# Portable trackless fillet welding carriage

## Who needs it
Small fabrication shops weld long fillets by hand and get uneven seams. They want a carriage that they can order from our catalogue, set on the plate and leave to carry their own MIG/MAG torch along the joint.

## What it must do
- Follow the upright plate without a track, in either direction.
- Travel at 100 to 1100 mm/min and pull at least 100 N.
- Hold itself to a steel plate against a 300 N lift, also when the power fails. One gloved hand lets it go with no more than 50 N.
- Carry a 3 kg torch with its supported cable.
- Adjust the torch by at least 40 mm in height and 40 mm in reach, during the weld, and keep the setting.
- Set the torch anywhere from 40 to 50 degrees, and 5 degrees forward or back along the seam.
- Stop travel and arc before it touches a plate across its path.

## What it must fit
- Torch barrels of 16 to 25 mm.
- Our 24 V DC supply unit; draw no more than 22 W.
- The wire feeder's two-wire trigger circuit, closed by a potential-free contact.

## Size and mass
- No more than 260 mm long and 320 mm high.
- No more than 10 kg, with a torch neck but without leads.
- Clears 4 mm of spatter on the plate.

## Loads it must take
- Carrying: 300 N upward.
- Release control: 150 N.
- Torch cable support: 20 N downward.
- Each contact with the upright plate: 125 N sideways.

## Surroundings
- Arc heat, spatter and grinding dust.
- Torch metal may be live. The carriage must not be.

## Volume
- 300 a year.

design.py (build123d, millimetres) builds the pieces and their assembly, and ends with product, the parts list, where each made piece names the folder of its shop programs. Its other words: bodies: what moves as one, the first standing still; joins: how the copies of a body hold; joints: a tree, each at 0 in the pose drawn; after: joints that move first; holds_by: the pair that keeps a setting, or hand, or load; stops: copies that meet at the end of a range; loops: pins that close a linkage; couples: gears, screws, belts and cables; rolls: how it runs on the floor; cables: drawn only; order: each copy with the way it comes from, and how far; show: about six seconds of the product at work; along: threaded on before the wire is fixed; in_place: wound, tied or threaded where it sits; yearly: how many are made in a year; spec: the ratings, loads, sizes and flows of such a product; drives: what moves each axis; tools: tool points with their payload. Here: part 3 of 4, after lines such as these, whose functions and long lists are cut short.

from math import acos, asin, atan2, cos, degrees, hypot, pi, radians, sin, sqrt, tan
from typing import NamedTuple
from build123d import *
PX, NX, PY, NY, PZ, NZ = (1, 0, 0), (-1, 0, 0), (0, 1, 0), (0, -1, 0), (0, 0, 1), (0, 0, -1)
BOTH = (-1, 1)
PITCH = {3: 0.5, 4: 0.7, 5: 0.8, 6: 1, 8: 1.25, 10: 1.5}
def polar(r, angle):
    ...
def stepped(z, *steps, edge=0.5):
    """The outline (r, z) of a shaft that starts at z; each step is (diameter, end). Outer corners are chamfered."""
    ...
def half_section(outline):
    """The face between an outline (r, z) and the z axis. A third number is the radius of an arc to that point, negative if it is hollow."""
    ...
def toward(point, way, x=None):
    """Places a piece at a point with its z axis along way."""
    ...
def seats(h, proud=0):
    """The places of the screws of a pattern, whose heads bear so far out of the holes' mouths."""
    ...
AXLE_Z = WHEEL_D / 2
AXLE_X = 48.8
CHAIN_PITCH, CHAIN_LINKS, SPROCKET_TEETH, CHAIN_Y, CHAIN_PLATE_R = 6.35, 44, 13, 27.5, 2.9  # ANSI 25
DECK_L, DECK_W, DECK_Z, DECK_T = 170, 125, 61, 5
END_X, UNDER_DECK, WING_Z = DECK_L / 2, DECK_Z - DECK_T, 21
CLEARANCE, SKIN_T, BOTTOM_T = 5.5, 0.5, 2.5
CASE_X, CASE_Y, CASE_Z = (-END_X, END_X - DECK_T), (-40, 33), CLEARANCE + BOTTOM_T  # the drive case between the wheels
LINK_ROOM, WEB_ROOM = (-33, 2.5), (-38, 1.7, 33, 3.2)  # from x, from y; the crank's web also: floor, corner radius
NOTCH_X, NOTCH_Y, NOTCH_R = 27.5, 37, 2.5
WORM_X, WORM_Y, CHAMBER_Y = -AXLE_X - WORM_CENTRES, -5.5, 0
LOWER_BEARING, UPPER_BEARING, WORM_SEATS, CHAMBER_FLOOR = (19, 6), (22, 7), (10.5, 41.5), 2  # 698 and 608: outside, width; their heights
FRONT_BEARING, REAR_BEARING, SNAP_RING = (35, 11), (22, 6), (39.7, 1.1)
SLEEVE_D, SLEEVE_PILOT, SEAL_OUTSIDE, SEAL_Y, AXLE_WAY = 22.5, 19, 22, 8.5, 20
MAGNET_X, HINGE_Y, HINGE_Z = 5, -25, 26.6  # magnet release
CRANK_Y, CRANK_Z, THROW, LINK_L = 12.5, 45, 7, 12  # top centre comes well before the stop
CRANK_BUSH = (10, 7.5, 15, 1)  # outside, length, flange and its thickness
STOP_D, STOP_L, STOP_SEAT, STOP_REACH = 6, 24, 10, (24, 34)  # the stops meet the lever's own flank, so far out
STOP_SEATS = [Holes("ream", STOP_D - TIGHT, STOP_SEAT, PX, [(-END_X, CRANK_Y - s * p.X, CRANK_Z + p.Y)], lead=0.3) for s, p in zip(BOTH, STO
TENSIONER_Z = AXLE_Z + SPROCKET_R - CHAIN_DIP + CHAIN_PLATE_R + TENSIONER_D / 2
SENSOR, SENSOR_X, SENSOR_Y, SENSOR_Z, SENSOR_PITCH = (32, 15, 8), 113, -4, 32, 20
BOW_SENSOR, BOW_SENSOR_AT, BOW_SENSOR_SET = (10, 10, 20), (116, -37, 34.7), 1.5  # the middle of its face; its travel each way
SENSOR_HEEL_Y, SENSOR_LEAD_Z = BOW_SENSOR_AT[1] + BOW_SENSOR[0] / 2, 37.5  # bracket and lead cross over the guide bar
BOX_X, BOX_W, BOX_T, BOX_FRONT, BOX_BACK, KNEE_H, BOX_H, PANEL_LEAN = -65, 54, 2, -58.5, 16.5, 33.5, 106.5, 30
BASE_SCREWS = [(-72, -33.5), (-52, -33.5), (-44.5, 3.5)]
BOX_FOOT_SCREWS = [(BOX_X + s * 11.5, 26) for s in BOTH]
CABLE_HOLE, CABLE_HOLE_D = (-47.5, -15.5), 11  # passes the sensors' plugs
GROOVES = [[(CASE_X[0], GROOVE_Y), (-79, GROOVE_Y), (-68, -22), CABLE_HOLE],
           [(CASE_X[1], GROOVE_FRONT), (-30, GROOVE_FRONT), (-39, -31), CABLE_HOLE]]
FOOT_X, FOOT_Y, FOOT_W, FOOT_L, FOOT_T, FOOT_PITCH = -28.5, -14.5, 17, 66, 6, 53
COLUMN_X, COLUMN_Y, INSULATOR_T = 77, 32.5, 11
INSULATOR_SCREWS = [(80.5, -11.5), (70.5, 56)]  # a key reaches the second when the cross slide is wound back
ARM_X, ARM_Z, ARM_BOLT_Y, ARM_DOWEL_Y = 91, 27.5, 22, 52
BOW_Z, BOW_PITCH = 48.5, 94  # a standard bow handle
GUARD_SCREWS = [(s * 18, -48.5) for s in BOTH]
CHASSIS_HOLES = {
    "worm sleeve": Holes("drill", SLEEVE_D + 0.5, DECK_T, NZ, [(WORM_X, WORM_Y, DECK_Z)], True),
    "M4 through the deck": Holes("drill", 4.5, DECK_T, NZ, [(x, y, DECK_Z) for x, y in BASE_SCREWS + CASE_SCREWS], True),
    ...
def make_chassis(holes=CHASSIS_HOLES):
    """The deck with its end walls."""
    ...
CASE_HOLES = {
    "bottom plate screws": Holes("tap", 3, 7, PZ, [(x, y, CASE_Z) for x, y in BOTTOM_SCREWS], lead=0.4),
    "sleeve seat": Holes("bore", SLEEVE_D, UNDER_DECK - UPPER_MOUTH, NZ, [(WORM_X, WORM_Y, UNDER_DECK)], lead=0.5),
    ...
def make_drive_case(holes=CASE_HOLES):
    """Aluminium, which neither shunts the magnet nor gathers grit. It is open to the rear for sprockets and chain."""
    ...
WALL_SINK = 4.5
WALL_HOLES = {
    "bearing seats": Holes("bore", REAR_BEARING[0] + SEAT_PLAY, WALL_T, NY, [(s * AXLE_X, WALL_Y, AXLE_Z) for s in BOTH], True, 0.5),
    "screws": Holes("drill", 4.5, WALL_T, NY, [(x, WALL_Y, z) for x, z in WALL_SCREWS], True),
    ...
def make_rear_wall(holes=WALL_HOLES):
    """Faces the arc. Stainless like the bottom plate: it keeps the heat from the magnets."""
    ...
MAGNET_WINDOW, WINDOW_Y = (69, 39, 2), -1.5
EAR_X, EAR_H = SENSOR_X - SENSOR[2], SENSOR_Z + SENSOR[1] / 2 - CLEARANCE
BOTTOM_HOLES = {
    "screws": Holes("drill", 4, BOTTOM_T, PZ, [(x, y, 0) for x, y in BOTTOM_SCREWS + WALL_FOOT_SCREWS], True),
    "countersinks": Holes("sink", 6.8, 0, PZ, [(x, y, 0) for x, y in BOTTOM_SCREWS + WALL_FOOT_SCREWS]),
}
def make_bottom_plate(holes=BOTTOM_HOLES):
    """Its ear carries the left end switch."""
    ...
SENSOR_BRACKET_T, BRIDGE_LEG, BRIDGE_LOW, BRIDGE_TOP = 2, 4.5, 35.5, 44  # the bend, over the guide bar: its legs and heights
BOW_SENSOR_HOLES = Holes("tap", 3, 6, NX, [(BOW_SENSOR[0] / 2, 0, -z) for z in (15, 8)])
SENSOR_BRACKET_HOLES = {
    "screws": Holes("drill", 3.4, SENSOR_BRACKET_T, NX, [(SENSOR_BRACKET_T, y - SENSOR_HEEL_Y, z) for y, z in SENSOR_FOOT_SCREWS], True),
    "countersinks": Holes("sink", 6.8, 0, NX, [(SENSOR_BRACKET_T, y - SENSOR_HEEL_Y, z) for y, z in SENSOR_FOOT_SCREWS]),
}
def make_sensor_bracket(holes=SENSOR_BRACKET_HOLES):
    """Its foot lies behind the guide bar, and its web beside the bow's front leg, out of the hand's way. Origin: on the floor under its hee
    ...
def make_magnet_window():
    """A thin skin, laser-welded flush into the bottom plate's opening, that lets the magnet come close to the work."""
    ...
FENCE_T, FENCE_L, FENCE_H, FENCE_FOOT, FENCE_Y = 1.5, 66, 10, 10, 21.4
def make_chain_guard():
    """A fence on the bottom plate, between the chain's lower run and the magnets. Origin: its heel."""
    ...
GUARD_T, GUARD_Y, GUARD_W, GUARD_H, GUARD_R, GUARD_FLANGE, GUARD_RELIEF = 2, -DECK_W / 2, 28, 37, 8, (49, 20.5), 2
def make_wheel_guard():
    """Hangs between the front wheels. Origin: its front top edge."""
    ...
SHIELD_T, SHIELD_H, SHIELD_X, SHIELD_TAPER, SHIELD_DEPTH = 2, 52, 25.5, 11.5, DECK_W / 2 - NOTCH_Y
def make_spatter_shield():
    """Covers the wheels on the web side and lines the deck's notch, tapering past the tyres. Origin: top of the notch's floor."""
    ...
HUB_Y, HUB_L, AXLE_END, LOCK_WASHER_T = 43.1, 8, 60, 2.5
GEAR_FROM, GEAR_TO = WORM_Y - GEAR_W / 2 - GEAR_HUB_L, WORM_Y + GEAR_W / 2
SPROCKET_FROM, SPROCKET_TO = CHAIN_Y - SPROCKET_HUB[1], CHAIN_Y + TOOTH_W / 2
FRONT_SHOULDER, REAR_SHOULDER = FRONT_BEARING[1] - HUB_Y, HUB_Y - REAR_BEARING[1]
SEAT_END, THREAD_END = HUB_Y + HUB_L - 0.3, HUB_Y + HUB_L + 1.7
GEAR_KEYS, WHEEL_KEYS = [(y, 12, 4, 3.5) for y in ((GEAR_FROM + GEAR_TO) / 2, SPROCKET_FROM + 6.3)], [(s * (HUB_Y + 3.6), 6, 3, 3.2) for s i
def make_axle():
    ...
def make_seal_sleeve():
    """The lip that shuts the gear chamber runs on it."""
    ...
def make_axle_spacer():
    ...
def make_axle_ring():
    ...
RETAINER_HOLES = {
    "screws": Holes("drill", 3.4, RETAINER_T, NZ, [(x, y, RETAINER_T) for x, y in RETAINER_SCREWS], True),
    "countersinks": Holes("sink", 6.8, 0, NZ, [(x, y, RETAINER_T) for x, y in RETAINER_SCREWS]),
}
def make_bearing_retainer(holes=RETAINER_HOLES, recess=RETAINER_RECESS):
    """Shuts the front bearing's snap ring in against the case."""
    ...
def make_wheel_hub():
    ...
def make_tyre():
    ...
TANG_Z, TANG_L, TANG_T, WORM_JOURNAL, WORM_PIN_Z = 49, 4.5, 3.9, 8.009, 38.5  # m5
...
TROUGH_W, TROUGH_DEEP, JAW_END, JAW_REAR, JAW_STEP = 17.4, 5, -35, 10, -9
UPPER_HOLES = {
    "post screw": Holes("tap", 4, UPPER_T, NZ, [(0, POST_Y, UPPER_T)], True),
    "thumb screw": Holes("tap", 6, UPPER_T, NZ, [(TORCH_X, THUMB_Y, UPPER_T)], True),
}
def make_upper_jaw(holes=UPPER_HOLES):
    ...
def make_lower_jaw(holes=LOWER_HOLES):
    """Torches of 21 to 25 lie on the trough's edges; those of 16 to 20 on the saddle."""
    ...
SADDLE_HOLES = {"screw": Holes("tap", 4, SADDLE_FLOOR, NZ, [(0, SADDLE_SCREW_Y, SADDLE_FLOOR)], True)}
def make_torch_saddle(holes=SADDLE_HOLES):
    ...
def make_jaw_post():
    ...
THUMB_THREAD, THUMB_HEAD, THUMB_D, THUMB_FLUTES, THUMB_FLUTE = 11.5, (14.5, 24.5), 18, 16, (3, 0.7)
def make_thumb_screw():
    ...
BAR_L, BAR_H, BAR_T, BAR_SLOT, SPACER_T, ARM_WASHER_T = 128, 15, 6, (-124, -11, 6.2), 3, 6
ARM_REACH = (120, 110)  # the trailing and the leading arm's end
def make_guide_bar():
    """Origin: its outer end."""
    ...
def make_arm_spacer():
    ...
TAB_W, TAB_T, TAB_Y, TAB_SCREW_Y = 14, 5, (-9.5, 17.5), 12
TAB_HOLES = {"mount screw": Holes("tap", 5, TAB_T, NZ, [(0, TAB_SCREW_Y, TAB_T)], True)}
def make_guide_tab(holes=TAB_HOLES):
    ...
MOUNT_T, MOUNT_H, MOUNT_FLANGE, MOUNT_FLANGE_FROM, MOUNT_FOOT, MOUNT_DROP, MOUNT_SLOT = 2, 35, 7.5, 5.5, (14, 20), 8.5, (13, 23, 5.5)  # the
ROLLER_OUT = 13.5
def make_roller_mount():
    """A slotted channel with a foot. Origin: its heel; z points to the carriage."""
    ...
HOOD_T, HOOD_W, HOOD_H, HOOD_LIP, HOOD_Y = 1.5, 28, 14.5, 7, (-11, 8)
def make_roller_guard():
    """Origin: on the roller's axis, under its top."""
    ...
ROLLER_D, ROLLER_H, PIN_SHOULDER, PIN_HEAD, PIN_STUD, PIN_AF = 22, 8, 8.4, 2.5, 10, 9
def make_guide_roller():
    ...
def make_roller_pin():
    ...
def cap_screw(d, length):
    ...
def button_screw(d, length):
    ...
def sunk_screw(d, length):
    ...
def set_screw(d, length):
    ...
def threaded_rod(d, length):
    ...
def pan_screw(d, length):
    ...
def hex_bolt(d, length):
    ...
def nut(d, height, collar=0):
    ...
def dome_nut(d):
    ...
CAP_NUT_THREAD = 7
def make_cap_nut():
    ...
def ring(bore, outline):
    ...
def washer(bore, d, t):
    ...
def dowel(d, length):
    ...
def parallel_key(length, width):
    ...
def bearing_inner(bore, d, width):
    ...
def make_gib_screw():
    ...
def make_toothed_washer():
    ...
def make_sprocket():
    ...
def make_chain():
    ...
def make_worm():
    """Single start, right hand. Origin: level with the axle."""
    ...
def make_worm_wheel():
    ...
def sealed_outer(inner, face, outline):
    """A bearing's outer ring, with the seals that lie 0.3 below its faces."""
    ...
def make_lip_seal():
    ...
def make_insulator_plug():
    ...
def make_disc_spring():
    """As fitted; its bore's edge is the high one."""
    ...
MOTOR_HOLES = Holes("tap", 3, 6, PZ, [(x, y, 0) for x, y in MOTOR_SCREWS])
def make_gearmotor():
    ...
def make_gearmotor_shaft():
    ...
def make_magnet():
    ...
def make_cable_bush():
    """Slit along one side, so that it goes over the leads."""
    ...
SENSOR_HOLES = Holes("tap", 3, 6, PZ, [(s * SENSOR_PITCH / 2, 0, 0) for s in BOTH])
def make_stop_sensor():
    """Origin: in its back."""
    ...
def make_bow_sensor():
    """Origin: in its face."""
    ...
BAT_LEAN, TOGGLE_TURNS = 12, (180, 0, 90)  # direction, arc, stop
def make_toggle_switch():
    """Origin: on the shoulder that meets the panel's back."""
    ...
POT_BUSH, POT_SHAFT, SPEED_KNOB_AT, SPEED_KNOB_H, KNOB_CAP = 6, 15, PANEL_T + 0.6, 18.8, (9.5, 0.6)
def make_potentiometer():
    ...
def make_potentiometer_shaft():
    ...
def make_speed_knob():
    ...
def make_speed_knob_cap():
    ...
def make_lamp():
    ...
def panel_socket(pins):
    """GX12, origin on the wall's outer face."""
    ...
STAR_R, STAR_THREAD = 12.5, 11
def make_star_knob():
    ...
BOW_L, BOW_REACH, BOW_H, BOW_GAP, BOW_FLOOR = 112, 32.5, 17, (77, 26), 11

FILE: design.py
def make_bow_handle():
    y = BOW_L / 2
    with BuildPart() as bow:
        with BuildSketch() as plan:
            Polygon((0, -y), (14, -y), (BOW_REACH, 14 - y), (BOW_REACH, y - 14), (14, y), (0, y), align=None)
            Rectangle(2 * BOW_GAP[1], BOW_GAP[0], mode=Mode.SUBTRACT)
            fillet(plan.vertices().filter_by(lambda v: v.X > 0), 2.5)
        extrude(amount=BOW_H / 2, both=True)
        fillet(bow.edges().filter_by(Plane.XY).filter_by(lambda e: abs(e.center().Z) > 1 and e.center().X > 0.1), 1.6)
        with BuildSketch(Plane.YZ.offset(BOW_FLOOR)):
            with GridLocations(BOW_PITCH + 2, 0, 2, 1):
                RectangleRounded(12, 12, 1.5)
        extrude(amount=BOW_REACH, mode=Mode.SUBTRACT)
        with Locations(*[Plane((0, s * BOW_PITCH / 2, 0), z_dir=PX) for s in BOTH]):
            Hole(5.5 / 2, BOW_FLOOR)
    return bow.part


TORCH_L, TORCH_TAIL = 156, (-29, -49)


def make_torch_neck():
    """Origin: in the clamp; z points to the weld."""
    with BuildPart() as neck:
        revolve(half_section(stepped(TORCH_TAIL[0], (12, -10), (TORCH_D, 40), (12, TORCH_L - 32), (TORCH_D, TORCH_L), edge=0.8)), Axis.Z)
        with Locations((0, 0, TORCH_TAIL[0])):
            Hole(7.5 / 2, 10)
        with Locations((0, 0, TORCH_L)):
            Hole(12 / 2, 12)
            Cylinder(3, 12, align=(Align.CENTER, Align.CENTER, Align.MAX))
    return neck.part


def make_torch_liner():
    return ring(5, [(3.75, TORCH_TAIL[1]), (3.75, TORCH_TAIL[0] + 10)])


# ---------------------------------------------------------------- where the groups stand

AXLES = [toward((s * AXLE_X, 0, AXLE_Z), PY, (s, 0, 0)) for s in BOTH]
AXLE_ENDS = [axle * turn for axle in AXLES for turn in (Rot(X=180), Rot())]
WORM_AXIS = Pos(WORM_X, WORM_Y, 0)
MOTOR = WORM_AXIS * Pos(0, 0, DECK_Z + MOTOR_SEAT_H)
HINGE = Pos(MAGNET_X, HINGE_Y, HINGE_Z)
CRANK = toward((CRANK_X, CRANK_Y, CRANK_Z), NX, NZ)
CONTROL_BOX = Pos(BOX_X, 0, DECK_Z)
PANEL = CONTROL_BOX * SLOPE
SWITCHES = [PANEL * Pos(p) * Rot(Z=turn) for p, turn in zip(TOGGLES, TOGGLE_TURNS)]
BRACKET = CONTROL_BOX * Pos(0, BASE_STEP_Y, BASE_T)
BOARD = BRACKET * toward((0, -STANDOFF_L, BOARD_Z), NY, PX)
SOCKET_SEATS = [CONTROL_BOX * toward((x, BOX_FRONT, z), NY, PX) for x, z in SOCKETS]
GRIP_AXIS = toward((UPRIGHT_X + UPRIGHT_T, UPRIGHT_Y, GRIP_Z), PX)
STUD = toward((UPRIGHT_X, UPRIGHT_Y, STUD_Z), NX, (0, *polar(1, 180 - CABLE_ARM_RISE)))
COLUMN = Pos(COLUMN_X, COLUMN_Y, COLUMN_Z)
CROSS = toward((COLUMN_X - SLIDE_GAP, CROSS_Y, CROSS_Z), NY, NX)
SLIDES = [COLUMN, CROSS]
INSULATOR_SEATS = [*[Pos(x, y, COLUMN_Z - deep) for (x, y), deep in zip(INSULATOR_SCREWS, INSULATOR_BORES)],
                   COLUMN * seats(SLIDE_HOLES["front screw"], INSULATOR_T - INSULATOR_BORES[1])[0]]
TILT = Pos(TILT_X, TILT_Y, TILT_Z)
LOCK = TILT * Pos(LOCK_X, 0, ANGLE_Z[1] + LOCK_T)
CLAMP = Location((PIVOT_X, TILT_Y, TILT_Z), (-TORCH_ANGLE, 0, 0))
TORCH = CLAMP * toward((TORCH_X, 0, TORCH_Z), PY)
KNOBS = [*[slide * Pos(SCREW_X, 0, KNOB_AT) for slide in SLIDES], LOCK * Pos(0, 0, 1), STUD * Pos(0, 0, CABLE_ARM_T + WASHER_L)]
ARM_ENDS = [Pos(s * ARM_X, y, ARM_Z) for s, y in zip(BOTH, ARM_REACH)]
ARM_BOLTS = [toward((s * (ARM_X + BAR_T / 2), ARM_BOLT_Y, ARM_Z), (s, 0, 0), PY) for s in BOTH]
ROLLER_AXES = [end * Pos(0, TAB_T + MOUNT_T + ROLLER_OUT, -MOUNT_DROP) for end in ARM_ENDS]
SENSOR_SEAT, BOW_SENSOR_SEAT, SENSOR_BRACKET = toward((-EAR_X, SENSOR_Y, SENSOR_Z), NX, PY), toward(BOW_SENSOR_AT, PX, PY), Pos(END_X, SENSOR_HEEL_Y, 0)
RETAINERS = [toward((s * AXLE_X, CASE_Y[0], AXLE_Z), NY, PX) for s in BOTH]
TENSIONER_SEAT = toward((0, CASE_Y[1], TENSIONER_Z), NY, PX)
LEVER = CRANK * Pos(0, 0, LEVER_AT)
FLAT_ON_X, FLAT_ON_Y = toward((0, 0, 0), PX, PY), toward((0, 0, 0), NY, PX)

if __name__ == "__main__":
    axle, hub, tyre, sprocket, knob = make_axle(), make_wheel_hub(), make_tyre(), make_sprocket(), make_lobed_knob()
    front_outer = sealed_outer(17.5, 29, stepped(0, (FRONT_BEARING[0], FRONT_SHOULDER - CASE_Y[0]), (SNAP_RING[0], FRONT_SHOULDER - CASE_Y[0] + SNAP_RING[1]), FRONT_BEARING, edge=0.3))
    rear_outer = sealed_outer(13.9, 19.2, stepped(0, REAR_BEARING, edge=0.3))
    front_inner, rear_inner = bearing_inner(10, 17.5, FRONT_BEARING[1]), bearing_inner(10, 13.9, REAR_BEARING[1])
    crank_bush = ring(8, stepped(-CRANK_BUSH[1] + CRANK_BUSH[3], (CRANK_BUSH[0], 0), (CRANK_BUSH[2], CRANK_BUSH[3]), edge=0.3))
    axle_ring, disc_spring, axle_key = make_axle_ring(), make_disc_spring(), parallel_key(*GEAR_KEYS[0][1:3])
    slide_body, rod, bush, lead_screw, magnet = make_slide_body(), make_guide_rod(), make_screw_bush(), make_lead_screw(), make_magnet()
    bar, tab, spacer, mount, hood = make_guide_bar(), make_guide_tab(), make_arm_spacer(), make_roller_mount(), make_roller_guard()
    gib, gib_screw, retainer, soft_plug = make_gib(), make_gib_screw(), make_bearing_retainer(), make_insulator_plug()
    roller, roller_pin, box_side, toggle = make_guide_roller(), make_roller_pin(), make_box_side(), make_toggle_switch()
    arm_washer, lock_washer, toothed_washer, cap_nut = washer(6.4, 12, ARM_WASHER_T), washer(6.5, 13.5, LOCK_WASHER_T), make_toothed_washer(), make_cap_nut()
    assembly = Compound(children=[
        make_chassis(),  # Chassis-1

        make_drive_case(),  # Drive case-1
        make_rear_wall(),  # Rear wall-1
        *[p * Pos(0, 0, -5) * dowel(4, 10) for p in seats(CASE_HOLES["wall dowels"])],  # Wall dowel
        *[p * cap_screw(4, 12) for p in seats(WALL_HOLES["screws"], -WALL_SINK)],  # Wall screw
        *[p * sunk_screw(4, 12) for p in seats(CHASSIS_HOLES["countersinks"], -0.2)],  # Case screw
        Pos(0, 0, CLEARANCE) * make_bottom_plate(),  # Bottom plate-1
        Pos(MAGNET_X, WINDOW_Y, CLEARANCE) * make_magnet_window(),  # Magnet window-1
        Pos(MAGNET_X, FENCE_Y, CASE_Z) * make_chain_guard(),  # Chain guard-1
        *[Pos(0, 0, CLEARANCE) * p * sunk_screw(3, 8) for p in seats(BOTTOM_HOLES["screws"])],  # Bottom plate screw
        Pos(0, GUARD_Y, UNDER_DECK) * make_wheel_guard(),  # Wheel guard-1
        *[toward((x, y, UNDER_DECK - GUARD_T), NZ) * pan_screw(3, 6) for x, y in GUARD_SCREWS],  # Wheel guard screw
        Pos(0, NOTCH_Y, DECK_Z) * make_spatter_shield(),  # Spatter shield-1
        *[p * pan_screw(3, 5) for p in seats(WALL_HOLES["shield screws"], SHIELD_T)],  # Shield screw
        *[p * axle for p in AXLES],  # Axle
        *[AXLES[n] * Pos(GEAR_KEYS[k][3], 0, GEAR_KEYS[k][0]) * axle_key for n, k in ((0, 1), (1, 1), (0, 0))],  # Axle key
        *[p * Pos(0, 0, -FRONT_SHOULDER) * front_outer for p in AXLE_ENDS[::2]],  # Front bearing outer ring
        *[p * Pos(0, 0, -FRONT_SHOULDER) * front_inner for p in AXLE_ENDS[::2]],  # Front bearing inner ring
        *[p * retainer for p in RETAINERS],  # Bearing retainer
        *[p * q * sunk_screw(3, 8) for p in RETAINERS for q in seats(RETAINER_HOLES["screws"], -0.04)],  # Retainer screw
        *[p * Pos(0, 0, REAR_SHOULDER) * rear_outer for p in AXLES],  # Axle bearing outer ring
        *[p * Pos(0, 0, REAR_SHOULDER) * rear_inner for p in AXLES],  # Axle bearing inner ring
        *[p * Pos(0, 0, SPROCKET_TO) * axle_ring for p in AXLES],  # Axle ring
        AXLES[0] * Pos(0, 0, GEAR_TO) * make_seal_sleeve(),  # Seal sleeve-1
        AXLES[0] * Pos(0, 0, SEAL_Y) * make_lip_seal(),  # Lip seal-1
        AXLES[1] * Pos(0, 0, GEAR_FROM) * make_axle_spacer(),  # Axle spacer-1
        *[p * Pos(WHEEL_KEYS[1][3], 0, WHEEL_KEYS[1][0]) * parallel_key(*WHEEL_KEYS[1][1:3]) for p in AXLE_ENDS],  # Wheel key
        *[p * Pos(0, 0, HUB_Y) * hub for p in AXLE_ENDS],  # Wheel hub
        *[p * Pos(0, 0, HUB_Y) * tyre for p in AXLE_ENDS],  # Tyre
        *[p * Pos(0, 0, HUB_Y + HUB_L) * lock_washer for p in AXLE_ENDS],  # Wheel washer
        *[p * Pos(0, 0, HUB_Y + HUB_L + LOCK_WASHER_T) * cap_nut for p in AXLE_ENDS],  # Wheel nut
        *[p * Pos(0, 0, CHAIN_Y) * sprocket for p in AXLES],  # Sprocket
        Pos(0, CHAIN_Y, AXLE_Z) * FLAT_ON_Y * make_chain(),  # Chain-1
        TENSIONER_SEAT * Pos(0, 0, 0.2) * make_chain_tensioner(),  # Chain tensioner-1
        TENSIONER_SEAT * make_tensioner_stud(),  # Tensioner stud-1
        toward((0, NOTCH_Y, TENSIONER_Z), PY) * washer(4.3, 20, 1.2),  # Tensioner washer-1
        toward((0, NOTCH_Y + 1.2, TENSIONER_Z), PY) * button_screw(4, 12),  # Tensioner screw-1
        AXLES[0] * Pos(0, 0, WORM_Y) * make_worm_wheel(),  # Worm wheel-1
        WORM_AXIS * Pos(0, 0, AXLE_Z) * make_worm(),  # Worm-1
        WORM_AXIS * make_worm_shaft(),  # Worm shaft-1
        WORM_AXIS * toward((0, -6, WORM_PIN_Z), PY) * dowel(3, 12),  # Worm pin-1
        WORM_AXIS * Pos(0, 0, WORM_SEATS[0]) * ring(11.6, stepped(0, LOWER_BEARING, edge=0.3)),  # Worm bearing outer ring-1
        WORM_AXIS * Pos(0, 0, WORM_SEATS[0]) * bearing_inner(8, 11.5, LOWER_BEARING[1]),  # Worm bearing inner ring-1
        WORM_AXIS * Pos(0, 0, WORM_SEATS[1]) * ring(12.6, stepped(0, UPPER_BEARING, edge=0.3)),  # Upper bearing outer ring-1
        WORM_AXIS * Pos(0, 0, WORM_SEATS[1]) * bearing_inner(8, 12.5, UPPER_BEARING[1]),  # Upper bearing inner ring-1
        WORM_AXIS * Pos(0, 0, DECK_Z) * make_bearing_sleeve(),  # Bearing sleeve-1
        WORM_AXIS * Pos(0, 0, DOG_Z) * make_drive_dog(),  # Drive dog-1
        WORM_AXIS * toward((MOTOR_FLAT + 4, 0, DOG_Z + DOG_SCREW_Z), PX) * set_screw(4, 4),  # Dog set screw-1
        MOTOR * make_gearmotor(),  # Gearmotor-1
        MOTOR * make_gearmotor_shaft(),  # Gearmotor shaft-1
        *[CONTROL_BOX * p * sunk_screw(3, 10) for p in seats(BASE_HOLES["motor screws"], -0.14)],  # Motor screw
        HINGE * make_magnet_yoke(),  # Magnet yoke-1
        HINGE * Pos(0, MAGNET_FROM, YOKE_T / 2) * make_back_iron(),  # Back iron-1
        *[HINGE * Pos(s * MAGNET_PITCH / 2, MAGNET_FROM, -YOKE_T / 2) * magnet for s in BOTH],  # Magnet
        HINGE * make_hinge_seat(),  # Hinge seat-1
        HINGE * toward((-30, 0, 0), PX) * dowel(5, 60),  # Hinge pin-1
        *[p * button_screw(4, 16) for p in seats(CASE_HOLES["hinge seat screws"])],  # Hinge seat screw
        HINGE * toward((CRANK_X - MAGNET_X + 0.3, *YOKE_PIN), PX) * dowel(4, 10),  # Yoke pin-1
        CRANK * Pos(THROW, 0, -0.25 - LINK_T) * make_release_link(),  # Release link-1
        CRANK * make_release_crank(),  # Release crank-1
        CRANK * Pos(THROW, 0, -0.2 - LINK_T) * dowel(4, 8),  # Crank pin-1
        *[toward((x, CRANK_Y, CRANK_Z), out) * crank_bush for x, out in ((-END_X, NX), (WEB_ROOM[0], PX))],  # Crank bush
        CRANK * Pos(0, 0, CRANK_OUT) * make_lever_spacer(),  # Lever spacer-1
        CRANK * Pos(0, 0, CRANK_OUT + LEVER_SPACER_L) * make_brake_washer(),  # Brake washer-1
        *[LEVER * Pos(0, 0, (k + k % 2 - DISC_SPRINGS) * DISC_FITTED) * Rot(X=180 * k) * disc_spring for k in range(DISC_SPRINGS)],  # Disc spring
        *[seats(h, -STOP_SEAT)[0] * dowel(STOP_D, STOP_L) for h in STOP_SEATS],  # Lever stop pin
        LEVER * make_magnet_lever(),  # Magnet lever-1
        LEVER * Pos(0, 0, LEVER_T) * washer(4.3, 12, 1),  # Lever washer-1
        LEVER * Pos(0, 0, LEVER_T + 1) * button_screw(4, 8),  # Lever screw-1
        LEVER * Pos(*LEVER_TIP, LEVER_T) * make_lever_knob(),  # Lever knob-1
        LEVER * Pos(*LEVER_TIP, LEVER_T + HANDLE_FLOOR) * cap_screw(5, 16),  # Lever knob screw-1
        SENSOR_SEAT * make_stop_sensor(),  # Stop sensor-1
        *[SENSOR_SEAT * p * pan_screw(3, 6) for p in seats(SENSOR_HOLES, BOTTOM_T)],  # Sensor screw
        SENSOR_BRACKET * make_sensor_bracket(),  # Sensor bracket-1
        *[SENSOR_BRACKET * p * sunk_screw(3, 6) for p in seats(SENSOR_BRACKET_HOLES["screws"], -0.04)],  # Sensor bracket screw
        BOW_SENSOR_SEAT * make_bow_sensor(),  # Bow sensor-1
        *[BOW_SENSOR_SEAT * p * button_screw(3, 6) for p in seats(BOW_SENSOR_HOLES, SENSOR_BRACKET_T)],  # Bow sensor screw
        CONTROL_BOX * make_box_base(),  # Box base-1
        *[Pos(x, y, DECK_Z + z) * button_screw(4, 20) for (x, y), z in zip(BASE_SCREWS, (BASE_T + BRACKET_T, BASE_T + BRACKET_T, MOTOR_SEAT_H))],  # Base screw
        Pos(*CABLE_HOLE, UNDER_DECK) * make_cable_bush(),  # Cable bush-1
        BRACKET * make_board_bracket(),  # Board bracket-1
        *[BOARD * Pos(x, y, -STANDOFF_L) * washer(3, 4.2, STANDOFF_L) for x, y in BOARD_SCREWS],  # Board standoff
        BOARD * make_control_board(),  # Control board-1
        *[BOARD * Pos(x, y, BOARD_T) * pan_screw(3, 5) for x, y in BOARD_SCREWS],  # Board screw
        CONTROL_BOX * make_box_wrap(),  # Box wrap-1
        CONTROL_BOX * Pos(0, BOX_BACK, 0) * FLAT_ON_Y * make_box_back(),  # Box back-1
        *[CONTROL_BOX * Pos(s * (BOX_W - BOX_T) / 2, 0, 0) * box_side for s in BOTH],  # Box side
        *[CONTROL_BOX * p * washer(3.2, 7, 0.5) for p in seats(BASE_HOLES["box screws"], BOX_T)],  # Box washer
        *[CONTROL_BOX * p * pan_screw(3, 8) for p in seats(BASE_HOLES["box screws"], BOX_T + 0.5)],  # Box screw
        *[Pos(x, y, DECK_Z + BOX_T) * pan_screw(3, 6) for x, y in BOX_FOOT_SCREWS],  # Box foot screw
        SOCKET_SEATS[0] * panel_socket(3),  # Power socket-1
        SOCKET_SEATS[1] * panel_socket(2),  # Trigger socket-1
        *[p * Pos(0, 0, -BOX_T - 2.5) * nut(12, 2.5) for p in SOCKET_SEATS],  # Socket nut
        PANEL * make_panel(),  # Panel-1
        *[PANEL * Pos(x, y, PANEL_T) * washer(3.2, 7, 0.5) for x, y in PANEL_SCREWS],  # Panel washer
        *[PANEL * Pos(x, y, PANEL_T + 0.5) * pan_screw(3, 5) for x, y in PANEL_SCREWS],  # Panel screw
        *[p * toggle for p in SWITCHES],  # Toggle switch
        *[PANEL * Pos(*p, PANEL_T) * toothed_washer for p in TOGGLES],  # Toggle washer
        *[PANEL * Pos(*p, PANEL_T + 0.6) * nut(6, 2) for p in TOGGLES],  # Toggle nut
        PANEL * Pos(POT_AT) * make_potentiometer(),  # Potentiometer-1
        PANEL * Pos(POT_AT) * make_potentiometer_shaft(),  # Potentiometer shaft-1
        PANEL * Pos(*POT_AT, PANEL_T) * nut(7, 2),  # Potentiometer nut-1
        PANEL * Pos(*POT_AT, SPEED_KNOB_AT) * make_speed_knob(),  # Speed knob-1
        PANEL * Pos(*POT_AT, SPEED_KNOB_AT + SPEED_KNOB_H) * make_speed_knob_cap(),  # Speed knob cap-1
        PANEL * Pos(LAMP_AT) * make_lamp(),  # Lamp-1
        PANEL * Pos(*LAMP_AT, -2) * nut(5, 2),  # Lamp nut-1
        Pos(FOOT_X, FOOT_Y, DECK_Z) * make_upright_foot(),  # Upright foot-1
        *[p * button_screw(5, 8) for p in seats(CHASSIS_HOLES["foot screws"], FOOT_T - FOOT_SINK)],  # Foot screw
        Pos(UPRIGHT_X, UPRIGHT_Y, FOOT_TOP) * FLAT_ON_X * make_upright(),  # Upright-1
        Pos(UPRIGHT_X, UPRIGHT_Y, FOOT_TOP) * FLAT_ON_X * seats(UPRIGHT_HOLES["cable arm pin"], -UPRIGHT_T)[0] * dowel(4, 10),  # Cable arm pin-1
        GRIP_AXIS * make_grip(),  # Grip-1
        GRIP_AXIS * make_grip_spindle(),  # Grip spindle-1
        GRIP_AXIS * Rot(X=180) * Pos(0, 0, UPRIGHT_T) * dome_nut(SPINDLE_M),  # Grip nut-1
        STUD * Rot(X=180) * Pos(0, 0, UPRIGHT_T + 2) * set_screw(6, 30),  # Cable arm stud-1
        STUD * Pos(CABLE_ARM_SET, 0, 0) * make_cable_arm(),  # Cable arm-1
        STUD * Pos(0, 0, CABLE_ARM_T) * make_knob_washer(),  # Knob washer-1
        STUD * Pos(HOOK_AT, 0, 0) * Rot(X=180) * make_hook_boss(),  # Hook boss-1
        STUD * Location((HOOK_AT, 0, -BOSS_L - HOOK_WIRE / 2), (0, 180, HOOK_TURN - CABLE_ARM_RISE)) * make_cable_hook(),  # Cable hook-1
        STUD * Pos(HOOK_AT, 0, CABLE_ARM_T) * make_star_knob(),  # Star knob-1
        Pos(END_X, 0, BOW_Z) * make_bow_handle(),  # Bow handle-1
        *[p * cap_screw(5, 16) for p in seats(CHASSIS_HOLES["bow screws"], BOW_FLOOR)],  # Bow screw
        COLUMN * Pos(0, 0, -INSULATOR_T) * make_insulator(),  # Insulator-1
        *[p * washer(5.3, 10, 1) for p in INSULATOR_SEATS],  # Insulator washer
        INSULATOR_SEATS[0] * Pos(0, 0, 1) * cap_screw(5, 16),  # Insulator screw-1
        INSULATOR_SEATS[1] * Pos(0, 0, 1) * button_screw(5, 12),  # Rear insulator screw-1
        INSULATOR_SEATS[2] * Pos(0, 0, 1) * button_screw(5, 12),  # Front column screw-1
        *[p * Pos(0, 0, INSULATOR_BORES[1] - PLUG_L) * soft_plug for p in INSULATOR_SEATS[1:]],  # Insulator plug
        *[COLUMN * p * washer(4.3, 9, 0.8) for p in seats(SLIDE_HOLES["end screws"], INSULATOR_T)],  # Column washer
        *[COLUMN * p * button_screw(4, 20) for p in seats(SLIDE_HOLES["end screws"], INSULATOR_T + 0.8)],  # Column screw
        *[COLUMN * Pos(x, y, -END_DOWEL[1] / 2) * dowel(*END_DOWEL) for x, y in END_DOWELS],  # Column dowel
        *[p * slide_body for p in SLIDES],  # Slide body
        COLUMN * Pos(-SLIDE_GAP / 2, 0, LIFT_SET) * make_cross_carriage(),  # Cross carriage-1
        CROSS * Pos(REACH_STOP_X, 0, POCKET_FROM + REACH_STOP[1] / 2) * make_reach_stop(),  # Reach stop-1
        *[p * Pos(SCREW_X, s * ROD_Y, 0) * rod for p in SLIDES for s in BOTH],  # Guide rod
        *[p * q * cap_screw(4, 10) for p in SLIDES for q in seats(SLIDE_HOLES["rod screws"], -ROD_RECESS[2])],  # Rod screw
        *[p * Pos(0, SLIDER_W / 2 + GIB_T, 0) * FLAT_ON_Y * gib for p in SLIDES],  # Gib
        *[p * toward((x, SLIDER_W / 2 + GIB_T + 3.375 - GIB_HOLE / 2, z), PY) * gib_screw for p in SLIDES for x, z in GIB_SCREWS],  # Gib screw
        *[p * Pos(SCREW_X, 0, 0) * lead_screw for p in SLIDES],  # Lead screw
        *[p * Pos(SCREW_X, 0, SLIDE_L) * bush for p in SLIDES],  # Screw bush
        *[p * knob for p in KNOBS],  # Lobed knob
        *[p * toward((LEAD_SQUARE / 2 + 4.97, 0, KNOB_SCREW_Z), PX) * set_screw(4, 5) for p in KNOBS[:2]],  # Knob set screw
        TILT * make_angle_bracket(),  # Angle bracket-1
        *[TILT * p * cap_screw(4, 10) for p in seats(ANGLE_HOLES["slide screws"], -ANGLE_HOLES["counterbores"].depth)],  # Bracket screw
        TILT * Pos(0, 0, ANGLE_Z[1]) * make_lock_plate(),  # Lock plate-1
        TILT * seats(ANGLE_HOLES["lock plate screw"], LOCK_T)[0] * button_screw(3, 6),  # Lock plate screw-1
        TILT * seats(ANGLE_HOLES["grease port"])[0] * button_screw(3, 4),  # Grease port screw-1
        TILT * Pos(LOCK_X - SHOE_W / 2, 0, 0.03) * FLAT_ON_X * make_lock_shoe(),  # Lock shoe-1
        TILT * toward((-ANGLE_W, *SHOE_PIN), PX) * dowel(5, ANGLE_W),  # Shoe pin-1
        TILT * toward((LOCK_X, 0, ANGLE_Z[0]), NZ) * threaded_rod(6, 55),  # Lock stud-1
        LOCK * washer(6.2, 14, 1),  # Thrust washer-1
        CLAMP * make_clamp_block(),  # Clamp block-1
        CLAMP * seats(BLOCK_HOLES["tilt stop"], -BLOCK_HOLES["tilt stop"].depth)[0] * dowel(STOP_PIN_D, STOP_PIN_L),  # Tilt stop pin-1
        CLAMP * Pos(0, 0, BLOCK_H / 2 + UPPER_T) * make_clamp_cap(),  # Clamp cap-1
        CLAMP * toward((0, 0, -BLOCK_H / 2 - LUG_T), NZ) * cap_screw(5, 40),  # Pivot screw-1
        CLAMP * Pos(0, 0, BLOCK_H / 2) * make_upper_jaw(),  # Upper jaw-1
        CLAMP * Pos(0, 0, -BLOCK_H / 2) * make_lower_jaw(),  # Lower jaw-1
        CLAMP * Pos(0, POST_Y, 0) * make_jaw_post(),  # Jaw post-1
        CLAMP * toward((0, POST_Y, -BLOCK_H / 2 - LUG_T), NZ) * cap_screw(4, 35),  # Post screw-1
        CLAMP * Pos(TORCH_X, 0, -BLOCK_H / 2 - TROUGH_DEEP) * make_torch_saddle(),  # Torch saddle-1
        CLAMP * toward((TORCH_X, SADDLE_SCREW_Y, -BLOCK_H / 2 - LOWER_T), NZ) * washer(4.3, 9, 0.8),  # Saddle washer-1
        CLAMP * toward((TORCH_X, SADDLE_SCREW_Y, -BLOCK_H / 2 - LOWER_T - 0.8), NZ) * cap_screw(4, 10),  # Saddle screw-1
        CLAMP * Pos(TORCH_X, THUMB_Y, TORCH_Z + TORCH_D / 2) * make_thumb_screw(),  # Thumb screw-1
        TORCH * make_torch_neck(),  # Torch neck-1
        TORCH * make_torch_liner(),  # Torch liner-1
        *[Pos(s * (END_X + SPACER_T / 2), ARM_BOLT_Y, ARM_Z) * FLAT_ON_X * spacer for s in BOTH],  # Arm spacer
        *[toward((s * (END_X - DECK_T - 0.2), ARM_DOWEL_Y, ARM_Z), (s, 0, 0)) * dowel(6, 14) for s in BOTH],  # Arm dowel
        *[p * arm_washer for p in ARM_BOLTS],  # Arm washer
        *[p * Pos(0, 0, ARM_WASHER_T) * hex_bolt(6, 30) for p in ARM_BOLTS],  # Arm bolt
        *[p * FLAT_ON_X * bar for p in ARM_ENDS],  # Guide bar
        *[p * Pos(0, TAB_T, 0) * FLAT_ON_Y * tab for p in ARM_ENDS],  # Guide tab

        *[p * Pos(0, TAB_T + MOUNT_T, -MOUNT_DROP) * FLAT_ON_Y * mount for p in ARM_ENDS],  # Roller mount
        *[p * toward((0, TAB_T + MOUNT_T, TAB_SCREW_Y), PY) * washer(5.3, 10, 1) for p in ARM_ENDS],  # Mount washer
        *[p * toward((0, TAB_T + MOUNT_T + 1, TAB_SCREW_Y), PY) * button_screw(5, 8) for p in ARM_ENDS],  # Mount screw
        *[p * Pos(0, 0, MOUNT_T) * hood for p in ROLLER_AXES],  # Roller guard
        *[p * Pos(0, 0, -PIN_SHOULDER + 0.05) * roller for p in ROLLER_AXES],  # Guide roller
        *[p * roller_pin for p in ROLLER_AXES],  # Roller pin
        *[p * Pos(0, 0, MOUNT_T + HOOD_T) * nut(5, 4.7, 1.5) for p in ROLLER_AXES],  # Roller nut
    ])


# ---------------------------------------------------------------- the product


def made(name, material, finish, threads=()):
    return {name: {"folder": name.lower().replace(" ", "_"), "material": material, "finish": finish, "threads": list(threads)}}


def unit(bought, finish, material, grams, threads=(), **words):
    return {"bought": bought, "finish": finish, "material": material, "grams": grams, "threads": list(threads), **words}


def tapped(*patterns):
    return [{"male": False, "d": h.d, "pitch": h.pitch, "from": point, "to": Vector(point) + Vector(h.along) * h.depth}
            for h in patterns if h.kind == "tap" for point in h.at]


def male(d, start, end, pitch=0):
    return [{"male": True, "d": d, "pitch": pitch or PITCH[d], "from": (0, 0, start), "to": (0, 0, end)}]


def female(d, start, end, pitch=0):
    return [{**male(d, start, end, pitch)[0], "male": False}]


def copies(names, *numbers):
    return [f"{name}-{n}" for name in names.split(", ") for n in numbers or (1,)]


def point(place, *at):
    return (place * Pos(at or (0, 0, 0))).position


def way(place, direction=PZ):
    return point(place, *direction) - point(place)


def put(names, come, travel, *numbers):
    """One step for each copy."""
    return [{"put": [copy], "from": come, "travel": travel} for copy in copies(names, *numbers)]


def put_unit(names, come, travel, *numbers):
    return [{"put": copies(names, n), "from": come, "travel": travel} for n in numbers or (1,)]


def first(names, *numbers):
    return [{"put": copies(names, *numbers)}]


def group(name, steps, **how):
    return [{"group": name, "steps": steps}, {"put": ["@" + name], **how}]


def axle_body(n):
    return copies("Axle, Axle key, Sprocket, Axle ring, Front bearing inner ring, Axle bearing inner ring", n) + copies(
        "Wheel key, Wheel hub, Tyre, Wheel washer, Wheel nut", 2 * n - 1, 2 * n)


def axle_steps(n, carried, behind=()):
    """The axle goes in from the front with all that lies before its seal and sprocket, which follow from the rear, in full view."""
    return [*group(f"axle {n}", first("Axle", n) + carried, travel=115, **{"from": NY}), *put_unit("Front bearing outer ring, Front bearing inner ring", NY, 35, n),
            *put("Bearing retainer", NY, 25, n), *put("Retainer screw", NY, 10, 2 * n - 1, 2 * n), *behind, *put("Sprocket, Axle ring", PY, 50, n)]


def wheel_steps(n):
    out = way(AXLE_ENDS[n - 1])
    return [*put("Wheel key", way(AXLE_ENDS[n - 1], PX), 5, n),
            *group(f"wheel {n}", first("Wheel hub", n) + [{"put": [f"Tyre-{n}"], "in_place": "poured"}], travel=30, **{"from": out}),
            *put("Wheel washer, Wheel nut", out, 20, n)]


def gib_screws(n):
    return range((n - 1) * len(GIB_SCREWS) + 1, n * len(GIB_SCREWS) + 1)


def slide_steps(n, *carried):
    along, rods = way(SLIDES[n - 1]), (2 * n - 1, 2 * n)
    body = [*first("Slide body", n), *put("Gib", way(SLIDES[n - 1], NX), 15, n), *put("Gib screw", way(SLIDES[n - 1], PY), 6, *gib_screws(n)), *carried]
    return [*group(f"slide body {n}", body, travel=25, **{"from": way(SLIDES[n - 1], PX)}), *put("Guide rod", -along, 75, *rods), *put("Rod screw", along, 15, *rods),
            *put("Lead screw", along, 75, n), *put("Screw bush, Lobed knob", along, 30, n), *put("Knob set screw", way(SLIDES[n - 1], PX), 8, n)]


def toggle_steps(n):
    """Straight over the bush, then aslant over the bat."""
    aslant = way(SWITCHES[n - 1], Vector(PZ).rotate(Axis.Y, 1.4 * BAT_LEAN)) * 12
    return [{"put": copies(name, n), "path": [PANEL_OUT * s * straight, aslant * s]}
            for name, s, straight in (("Toggle switch", -1, 6.1), ("Toggle washer", 1, 5), ("Toggle nut", 1, 4.3))]


def arm_steps(n):
    out = (BOTH[n - 1], 0, 0)
    arm = [*first("Guide bar", n), *put("Guide tab, Roller mount, Mount washer, Mount screw", PY, 15, n), *put("Roller guard, Guide roller", PY, 30, n),
           *put("Roller pin", NZ, 25, n), *put("Roller nut", PZ, 12, n)]
    return [*put("Arm spacer", PY, 70, n), *put("Arm dowel", out, 15, n), *group(f"guide arm {n}", arm, path=[Vector(out) * (BAR_T + 0.2), (0, 90, 0)]),
            *put("Arm washer, Arm bolt", out, 32, n)]


def lead(d, finish, *through):
    return {"d": d, "finish": finish, "through": [["frame", at, heading] for at, heading in through]}


def plug(name, along=0):
    """A lead's way into a socket of the board, so far along its row."""
    x, y = PLUGS[name]
    return point(BOARD, x + along, y, BOARD_T + {"power": 7.2, "motor": 5.8, "stop": 7.2}.get(name, 5.8)), PY


def sensor_lead(s, inside):
    """From an end switch under or over the guide bar, up the case's end, along its top, and through the bush and the board's notch."""
    x, high, bend, face = CASE_X[s > 0] - s * 1.7, UNDER_DECK - 2.2, 9, -EAR_X - SENSOR[2] / 2
    groove = [Vector(*corner, high) for corner in GROOVES[s > 0]]
    y, low = groove[0].Y, SENSOR_LEAD_Z if s > 0 else 13
    if s > 0:
        start = [((BOW_SENSOR_AT[0] - BOW_SENSOR[2], y, low), NX)]
    else:
        start = [((face, SENSOR_Y - SENSOR[0] / 2, SENSOR_Z), NY), ((face, y, low + bend), NZ), ((face + bend, y, low), PX)]
    rise = [((x + s * bend, y, low), (-s, 0, 0)), *[((x, y, z), PZ) for z in ([(low + high) / 2] if s > 0 else [low + bend, high - bend])]]
    runs = list(zip(groove, groove[1:-1]))[s < 0:]
    along = [(a + (b - a) * share, b - a) for a, b in runs for share in ((0.1, 0.9) if (b - a).length > 50 else (0.5,))]
    last = (groove[-1] - groove[-2]).normalized()
    return lead(3, "black rubber", *start, *rise, *along, (groove[-1] - last * bend - (0, 0, 2.2), last), *inside)


ALUMINIUM, STEEL, SHEET, STAINLESS, BRASS = "aluminium 6061-T6", "mild steel S235", "steel DC01", "stainless steel 304", "brass C360"
STRONG = "structural steel S355"
BLUE, YELLOW_ZINC = "#1478b4 paint", "brass"
GEARMOTOR = "brushed DC motor 24 V 15 W 4200 rpm with planetary gearbox 36 mm 27:1, suppression capacitors and two-channel encoder"
AXLE_BEARING, FRONT_UNIT = "ball bearing 6900-2RS C3 10 x 22 x 6", "ball bearing 6300-2RS-NR C3 10 x 35 x 11 with snap ring"
LOWER_UNIT, UPPER_UNIT = "ball bearing 698 C3 8 x 19 x 6", "ball bearing 608-2RS C3 8 x 22 x 7"
WORM_SET = "worm gear set, module 1.25, 24:1, centres 22.5: "
POT, KNOB_UNIT, TORCH_UNIT = "potentiometer 10k 16 mm", "control knob 18 mm for a 6 mm D shaft", "MIG machine torch neck 16 mm"
ARM_SLOT = (ARM_DOWEL_Y + 3 - BAR_SLOT[1], ARM_BOLT_Y - 3 - BAR_SLOT[0])  # where an arm's end stands at its stops
LIFT_RANGE = (POCKET_FROM + SLIDER_L / 2 - LIFT_SET, POCKET_TO - SLIDER_L / 2 - LIFT_SET)
CROSS_RANGE = (POCKET_FROM + REACH_STOP[1] + SLIDER_L / 2 - CROSS_SET, POCKET_TO - SLIDER_L / 2 - CROSS_SET)
CABLE_ARM_RANGE = (STAR_R + KNOB_HUB_R - HOOK_AT, CABLE_SLOT[0] / 2 - CABLE_ARM_SET - 3)
# With 15 of stick-out the wire meets the plate at a lift of -9 (35 degrees), 12 (45) and 28 (55).
TILT_RANGE = [TORCH_ANGLE - MIDDLE_ANGLE + s * TILT_SWING for s in BOTH]
FEED = PITCH[8] / 360
PANEL_OUT, CLAMP_UP = way(PANEL), way(CLAMP)

product = {
    "name": "Trackless magnetic fillet welding carriage",
    "yearly": 300,
    "pieces": {
        **made("Chassis", ALUMINIUM, "aluminium", tapped(*CHASSIS_HOLES.values())),
        **made("Drive case", ALUMINIUM, "black paint", tapped(*CASE_HOLES.values())),
        **made("Rear wall", STAINLESS, "stainless steel", tapped(*WALL_HOLES.values())),
        **made("Bottom plate", STAINLESS, "stainless steel"),
        **made("Magnet window", STAINLESS, "stainless steel"),
        **made("Chain guard", STAINLESS, "stainless steel"),
        **made("Wheel guard", STAINLESS, "stainless steel"),
        **made("Spatter shield", "brass C260", "brass"),
        **made("Axle", "steel C45", "blackened steel", male(6, -AXLE_END, -THREAD_END) + male(6, THREAD_END, AXLE_END)),
        **made("Seal sleeve", "stainless steel 303", "stainless steel"),
        **made("Axle spacer", "stainless steel 303", "stainless steel"),
        **made("Axle ring", "stainless steel 303", "stainless steel"),
        **made("Wheel hub", "stainless steel 303", "stainless steel"),
        **made("Tyre", "silicone", "black rubber"),
        **made("Worm shaft", "steel C45", "steel"),
        **made("Bearing sleeve", BRASS, "brass"),
        **made("Drive dog", "steel C45", "blackened steel", tapped(*DOG_HOLES.values())),
        **made("Chain tensioner", "acetal (POM)", "white plastic"),
        **made("Tensioner stud", "stainless steel 303", "stainless steel", tapped(*TENSIONER_STUD_HOLES.values())),
        **made("Magnet yoke", STEEL, "zinc steel"),
        **made("Back iron", STEEL, "zinc steel"),
        **made("Hinge seat", BRASS, "brass", tapped(*SEAT_HOLES.values())),
        **made("Release crank", "stainless steel 303", "stainless steel", tapped(*CRANK_HOLES.values())),
        **made("Release link", "phosphor bronze", "bronze"),
        **made("Lever spacer", "phenolic laminate", "#5a3a22 plastic"),
        **made("Brake washer", STAINLESS, "stainless steel"),
        **made("Magnet lever", STEEL, "zinc steel", tapped(*LEVER_HOLES.values())),
        **made("Lever knob", "acetal (POM)", "black plastic"),
        **made("Box base", STEEL, "zinc steel", tapped(*BASE_HOLES.values())),
        **made("Board bracket", SHEET, "zinc steel"),
        **made("Control board", "FR4", "green plastic"),
        **made("Box wrap", SHEET, BLUE, tapped(*WRAP_HOLES.values())),
        **made("Box side", SHEET, BLUE),
        **made("Box back", SHEET, BLUE),
        **made("Panel", "aluminium 5052-H32", "#ebe9e6 paint"),
        **made("Upright", STRONG, "chrome", tapped(*UPRIGHT_HOLES.values())),
        **made("Upright foot", STRONG, "chrome"),
        **made("Grip", "acetal (POM)", "black plastic"),
        **made("Grip spindle", "alloy steel 42CrMo4", "zinc steel", male(SPINDLE_M, -SPINDLE_STUB, -SPINDLE_THREAD)),
        **made("Cable arm", STEEL, "chrome"),
        **made("Knob washer", ALUMINIUM, "aluminium"),
        **made("Hook boss", STEEL, "zinc steel", male(6, -BOSS_STUD, -2)),
        **made("Cable hook", STEEL, "zinc steel"),
        **made("Insulator", "phenolic laminate", "#d4641e plastic"),
        **made("Sensor bracket", STAINLESS, "stainless steel"),
        **made("Slide body", ALUMINIUM, "aluminium", tapped(*SLIDE_HOLES.values())),
        **made("Cross carriage", BRASS, "brass", tapped(*CARRIAGE_HOLES.values())),
        **made("Reach stop", BRASS, "brass"),
        **made("Gib", STAINLESS, "stainless steel"),
        **made("Guide rod", "hardened shaft steel", "steel", tapped(*ROD_HOLES.values())),
        **made("Lead screw", "steel C45", "blackened steel", male(8, *LEAD_THREAD) + male(6, *KNOB_THREAD)),
        **made("Screw bush", BRASS, "nickel", male(BUSH_M, *BUSH_THREAD, BUSH_PITCH)),
        **made("Lobed knob", STAINLESS, "stainless steel", tapped(*KNOB_HOLES.values())),
        **made("Angle bracket", STEEL, BLUE, tapped(*ANGLE_HOLES.values())),
        **made("Lock plate", STAINLESS, "stainless steel"),
        **made("Lock shoe", STRONG, "blackened steel", tapped(*SHOE_HOLES.values())),
        **made("Clamp block", BRASS, "brass"),
        **made("Clamp cap", BRASS, "brass", tapped(*CAP_HOLES.values())),
        **made("Upper jaw", STRONG, "blackened steel", tapped(*UPPER_HOLES.values())),
        **made("Lower jaw", STRONG, "chrome"),
        **made("Jaw post", BRASS, "brass"),
        **made("Torch saddle", BRASS, "brass", tapped(*SADDLE_HOLES.values())),
        **made("Thumb screw", BRASS, "chrome", male(6, 0, THUMB_THREAD)),
        **made("Guide bar", STRONG, "chrome"),
        **made("Guide tab", STRONG, "chrome", tapped(*TAB_HOLES.values())),
        **made("Arm spacer", STEEL, "zinc steel"),
        **made("Roller mount", STRONG, YELLOW_ZINC),
        **made("Roller guard", "copper", "copper"),
        **made("Guide roller", BRASS, "brass"),
        **made("Roller pin", "stainless steel 303", "stainless steel", male(5, 1.6, PIN_STUD)),
        **made("Bearing retainer", STEEL, "blackened steel"),
        **{name: {"bought": size, "finish": "zinc steel" if " M" in size else "steel"} for size, names in {
            "ISO10642 M3x6": "Sensor bracket screw", "ISO10642 M3x8": "Bottom plate screw, Retainer screw", "ISO10642 M3x10": "Motor screw", "ISO10642 M4x12": "Case screw",
            "ISO7045 M3x5": "Panel screw, Shield screw, Board screw", "ISO7045 M3x6": "Wheel guard screw, Sensor screw, Box foot screw",
            "ISO7380 M3x4": "Grease port screw", "ISO7380 M3x6": "Lock plate screw, Bow sensor screw", "ISO7380 M4x8": "Lever screw", "ISO7380 M4x12": "Tensioner screw",
            "ISO7380 M4x20": "Base screw, Column screw", "ISO7380 M5x8": "Mount screw, Foot screw",
            "ISO7380 M5x12": "Rear insulator screw, Front column screw",
            "ISO4762 M4x10": "Rod screw, Bracket screw, Saddle screw", "ISO4762 M4x12": "Wall screw", "ISO4762 M4x35": "Post screw",
            "ISO4762 M5x16": "Bow screw, Insulator screw, Lever knob screw", "ISO4762 M5x40": "Pivot screw",
            "ISO4026 M4x4": "Dog set screw", "ISO4026 M4x5": "Knob set screw",
            "DIN1587 M10": "Grip nut", "ISO7040 M5": "Roller nut",
            "ISO7089 M3": "Panel washer, Box washer", "ISO7089 M4": "Column washer, Saddle washer", "ISO7089 M5": "Mount washer, Insulator washer",
            "ISO2338 3x12": "Worm pin, Column dowel", "ISO2338 4x8": "Crank pin",
            "ISO2338 4x10": "Yoke pin, Wall dowel, Cable arm pin", "ISO2338 5x60": "Hinge pin", "ISO2338 6x14": "Arm dowel", "ISO2338 5x18": "Shoe pin", "ROD M6x55": "Lock stud",
            "STANDOFF M3x4": "Board standoff",
        }.items() for name in names.split(", ")},
        "Arm bolt": {"bought": "ISO4017 M6x30", "finish": YELLOW_ZINC},
        "Arm washer": unit("distance washer 6.4 x 12 x 6", YELLOW_ZINC, "steel", 3.8),
        "Box screw": {"bought": "ISO7045 M3x8", "finish": YELLOW_ZINC},
        "Hinge seat screw": {"bought": "ISO7380 M4x16", "finish": "blackened steel"},
        "Cable arm stud": {"bought": "ISO4026 M6x30", "finish": "blackened steel"},
        "Wheel nut": unit("low cap nut DIN 917 M6", "zinc steel", "steel", 4.2, female(6, 0, CAP_NUT_THREAD)),
        "Wheel washer": unit("wedge lock washer pair 6.5 x 13.5 x 2.5", "zinc steel", "spring steel", 2),
        "Thrust washer": unit("thrust washer 6.2 x 14 x 1, bronze", "bronze", "bronze", 1),
        "Gib screw": unit("set screw with cone point ISO 4027 M3 x 3", "blackened steel", "steel", 0.1, male(3, -1.9, 0)),
        "Cable bush": unit("nylon split snap bushing 11 x 12", "white plastic", "PA6", 0.5, flexible=True),
        "Insulator plug": unit("silicone blanking plug for a 10.5 mm hole, 3 long", "#d4641e plastic", "silicone", 0.3),
        "Lever stop pin": unit("hardened dowel ISO 8734 6 x 24", "steel", "bearing steel 100Cr6", 5.3),
        "Lever washer": unit("large washer ISO 7093 4.3 x 12 x 1", "zinc steel", "steel", 0.8),
        "Tensioner washer": unit("fender washer 4.3 x 20 x 1.2", "zinc steel", "steel", 2.8),
        "Disc spring": unit(f"disc spring DIN 2093 B 16 x 8.2 x 0.6, free height {DISC_FREE}", "blackened steel", "spring steel", 0.7, flexible=True),
        "Crank bush": unit("flanged plain bush 8 x 10 x 7.5, bronze with PTFE", "bronze", "bronze", 2.5),
        "Lip seal": unit("shaft seal DIN 3760 A 16 x 22 x 4, NBR", "black rubber", "rubber NBR", 2),
        "Worm": unit(WORM_SET + "worm, hardened and ground, bore 8", "steel", "case-hardening steel 16MnCr5", 20),
        "Worm wheel": unit(WORM_SET + "throated wheel, bore 12 with keyway", "bronze", "phosphor bronze CuSn12", 62),
        "Tilt stop pin": unit("hardened dowel ISO 8734 4 x 16", "steel", "bearing steel 100Cr6", 1.6),
        "Axle key": unit("parallel key DIN 6885 A 4 x 4 x 12", "steel", "steel C45", 1.4),
        "Wheel key": unit("parallel key DIN 6885 A 3 x 3 x 6", "steel", "steel C45", 0.4),
        "Front bearing outer ring": unit(FRONT_UNIT, "steel", "bearing steel 100Cr6", 41),
        "Front bearing inner ring": unit(FRONT_UNIT, "steel", "bearing steel 100Cr6", 13),
        "Axle bearing outer ring": unit(AXLE_BEARING, "steel", "bearing steel 100Cr6", 7),
        "Axle bearing inner ring": unit(AXLE_BEARING, "steel", "bearing steel 100Cr6", 3),
        "Worm bearing outer ring": unit(LOWER_UNIT, "steel", "bearing steel 100Cr6", 5),
        "Worm bearing inner ring": unit(LOWER_UNIT, "steel", "bearing steel 100Cr6", 2.2),
        "Upper bearing outer ring": unit(UPPER_UNIT, "steel", "bearing steel 100Cr6", 9),
        "Upper bearing inner ring": unit(UPPER_UNIT, "steel", "bearing steel 100Cr6", 3),
        "Sprocket": unit("sprocket ANSI 25, 13 teeth, bore 12 with keyway", "blackened steel", "steel C45", 23),
        "Chain": unit("roller chain ANSI 25, 44 links", "blackened steel", "steel C45", 40),
        "Gearmotor": unit(GEARMOTOR, "zinc steel", "steel", 390, tapped(MOTOR_HOLES)),
        "Gearmotor shaft": unit(GEARMOTOR, "steel", "steel", 6),
        "Magnet": unit("block magnet NdFeB N48SH 35 x 30 x 15", "nickel", "neodymium", 118),
        "Stop sensor": unit("flat inductive proximity switch 32 x 15 x 8, range 8 mm, NPN, 24 V", "#28282d plastic", "PBT", 14, tapped(SENSOR_HOLES)),
        "Bow sensor": unit("block inductive proximity switch 10 x 10 x 20, front face, range 4 mm, NPN, 24 V", "#28282d plastic", "PBT", 6, tapped(BOW_SENSOR_HOLES)),
        "Power socket": unit("panel socket GX12, 3 pins, 5 A", "nickel", "zinc", 6, male(12, -7, 0, 1)),
        "Trigger socket": unit("panel socket GX12, 2 pins, 5 A", "nickel", "zinc", 6, male(12, -7, 0, 1)),
        "Socket nut": unit("panel nut M12 x 1", "nickel", "brass", 1.2, female(12, 0, 2.5, 1)),
        "Toggle switch": unit("toggle switch MTS-202, two poles, two positions, 30 V 3 A", "nickel", "brass", 6, male(6, 0, 6, 0.75)),
        "Toggle washer": unit("toothed washer DIN 6797 A 6.4", "nickel", "spring steel", 0.3),
        "Toggle nut": unit("panel nut M6 x 0.75", "nickel", "brass", 1, female(6, 0, 2, 0.75)),
        "Potentiometer": unit(POT, "zinc steel", "steel", 6, male(7, 0, POT_BUSH, 0.75)),
        "Potentiometer shaft": unit(POT, "aluminium", "aluminium", 1.5),
        "Potentiometer nut": unit("panel nut M7 x 0.75", "nickel", "brass", 0.8, female(7, 0, 2, 0.75)),
        "Speed knob": unit(KNOB_UNIT, "#30303a plastic", "ABS", 3),
        "Speed knob cap": unit(KNOB_UNIT, "aluminium", "aluminium", 0.15),
        "Lamp": unit("panel LED 3 mm in a threaded holder, red, 2 V 5 mA", "#781c28 plastic", "PC", 0.4, male(5, -4, PANEL_T, 0.5)),
        "Lamp nut": unit("panel nut M5 x 0.5", "nickel", "brass", 0.6, female(5, 0, 2, 0.5)),
        "Star knob": unit("star knob 25 mm with M6 insert", "black plastic", "bakelite", 10, female(6, 0, STAR_THREAD)),
        "Bow handle": unit("bow handle 94 mm centres", "#28282d plastic", "PA6-GF30", 27),
        "Torch neck": unit(TORCH_UNIT, "brass", "brass", 170),
        "Torch liner": unit(TORCH_UNIT, "#4b3737 plastic", "PA6", 1),
    },
    "bodies": {
        "frame": ["Chassis-1"],
        "drive axle": axle_body(1) + copies("Worm wheel, Seal sleeve") + ["Axle key-3"],
        "chain axle": axle_body(2) + ["Axle spacer-1"],
        "tensioner": ["Chain tensioner-1"],
        "worm": copies("Worm, Worm shaft, Worm pin, Drive dog, Dog set screw, Gearmotor shaft, Worm bearing inner ring, Upper bearing inner ring"),
        "magnet": copies("Magnet yoke, Back iron, Hinge pin, Yoke pin") + copies("Magnet", 1, 2),
        "crank": copies("Release crank, Crank pin, Brake washer, Magnet lever, Lever washer, Lever screw, Lever knob, Lever knob screw") + copies("Disc spring", 1, 2, 3),
        "link": ["Release link-1"],
        "speed knob": copies("Potentiometer shaft, Speed knob, Speed knob cap"),
        "lift screw": copies("Lead screw, Lobed knob, Knob set screw"),
        "carriage": ["Cross carriage-1"],
        "cross screw": copies("Lead screw, Lobed knob, Knob set screw", 2),
        "cross slide": [*copies("Slide body, Screw bush, Gib", 2), *copies("Guide rod, Rod screw", 3, 4), *copies("Gib screw", *gib_screws(2)), *copies("Bracket screw", 1, 2),
                        "Lobed knob-3", *copies("Reach stop, Angle bracket, Lock plate, Lock plate screw, Grease port screw, Lock shoe, Shoe pin, Lock stud, Thrust washer")],
        "clamp block": copies("Clamp block, Tilt stop pin, Clamp cap, Pivot screw"),
        "jaws": copies("Upper jaw, Lower jaw, Jaw post, Post screw, Torch saddle, Saddle washer, Saddle screw, Thumb screw, Torch neck, Torch liner"),
        **{side + " arm": copies("Guide bar, Guide tab, Roller mount, Mount washer, Mount screw, Roller guard, Roller pin, Roller nut", n) for n, side in ((1, "left"), (2, "right"))},
        "cable arm": copies("Cable arm, Hook boss, Cable hook, Star knob"),
        "left roller": ["Guide roller-1"],
        "right roller": ["Guide roller-2"],
    },
    # Set screws, both studs, the grip's nut and the screws of lever, hinge seat, tensioner, retainers and column go in with thread lock.
    "joins": [
        *[[ring_, "Drive case-1", "press"] for ring_ in copies("Front bearing outer ring, Crank bush, Wall dowel", 1, 2)
          + copies("Worm bearing outer ring, Upper bearing outer ring, Lip seal") + ["Lever stop pin-2"]],
        ["Lever stop pin-1", "Rear wall-1", "press"],
        *[[ring_, f"Axle-{n}", "press"] for n in (1, 2) for ring_ in copies("Axle bearing inner ring, Front bearing inner ring", n)],
        *[[piece, "Worm shaft-1", "press"] for piece in copies("Worm, Worm pin, Upper bearing inner ring")],
        *[[f"Tyre-{n}", f"Wheel hub-{n}", "overmould"] for n in (1, 2, 3, 4)],
        *[[f"Board standoff-{n}", "Board bracket-1", "press"] for n in (1, 2, 3, 4)],
        *[pair for n in (1, 2) for pair in (
            [f"Magnet-{n}", "Magnet yoke-1", "glue"], [f"Arm dowel-{n}", "Chassis-1", "press"],
            [f"Column dowel-{n}", "Slide body-1", "press"], [f"Insulator plug-{n}", "Insulator-1", "press"],
            [f"Box side-{n}", "Box wrap-1", "weld"], [f"Guide tab-{n}", f"Guide bar-{n}", "weld"])],  # TIG
        ["Back iron-1", "Magnet yoke-1", "weld"], ["Magnet window-1", "Bottom plate-1", "weld"], ["Chain guard-1", "Bottom plate-1", "weld"],  # TIG; laser; spot welds
        ["Box back-1", "Box wrap-1", "weld"], ["Upright-1", "Upright foot-1", "weld"], ["Cable hook-1", "Hook boss-1", "weld"],  # TIG
        ["Hinge pin-1", "Magnet yoke-1", "press"], ["Yoke pin-1", "Magnet yoke-1", "press"],
        ["Cable arm pin-1", "Upright-1", "press"], ["Crank pin-1", "Release crank-1", "press"], ["Cable bush-1", "Chassis-1", "snap"],
        ["Speed knob-1", "Potentiometer shaft-1", "press"], ["Shoe pin-1", "Angle bracket-1", "press"], ["Tilt stop pin-1", "Clamp block-1", "press"],
        *[[f"Guide rod-{n}", f"Slide body-{(n + 1) // 2}", "glue"] for n in (1, 2, 3, 4)],  # retaining compound in the seats
        ["Reach stop-1", "Guide rod-3", "glue"],  # the same compound
    ],
    "joints": [
        {"name": "travel", "type": "hinge", "on": "frame", "moves": "drive axle", "at": point(AXLES[0]), "axis": PY},
        {"name": "chain axle", "type": "hinge", "on": "frame", "moves": "chain axle", "at": point(AXLES[1]), "axis": PY},
        {"name": "tensioner", "type": "hinge", "on": "frame", "moves": "tensioner", "at": point(TENSIONER_SEAT, 0, 0, TENSIONER_L / 2), "axis": PY},
        {"name": "worm", "type": "hinge", "on": "frame", "moves": "worm", "at": (WORM_X, WORM_Y, AXLE_Z), "axis": PZ},
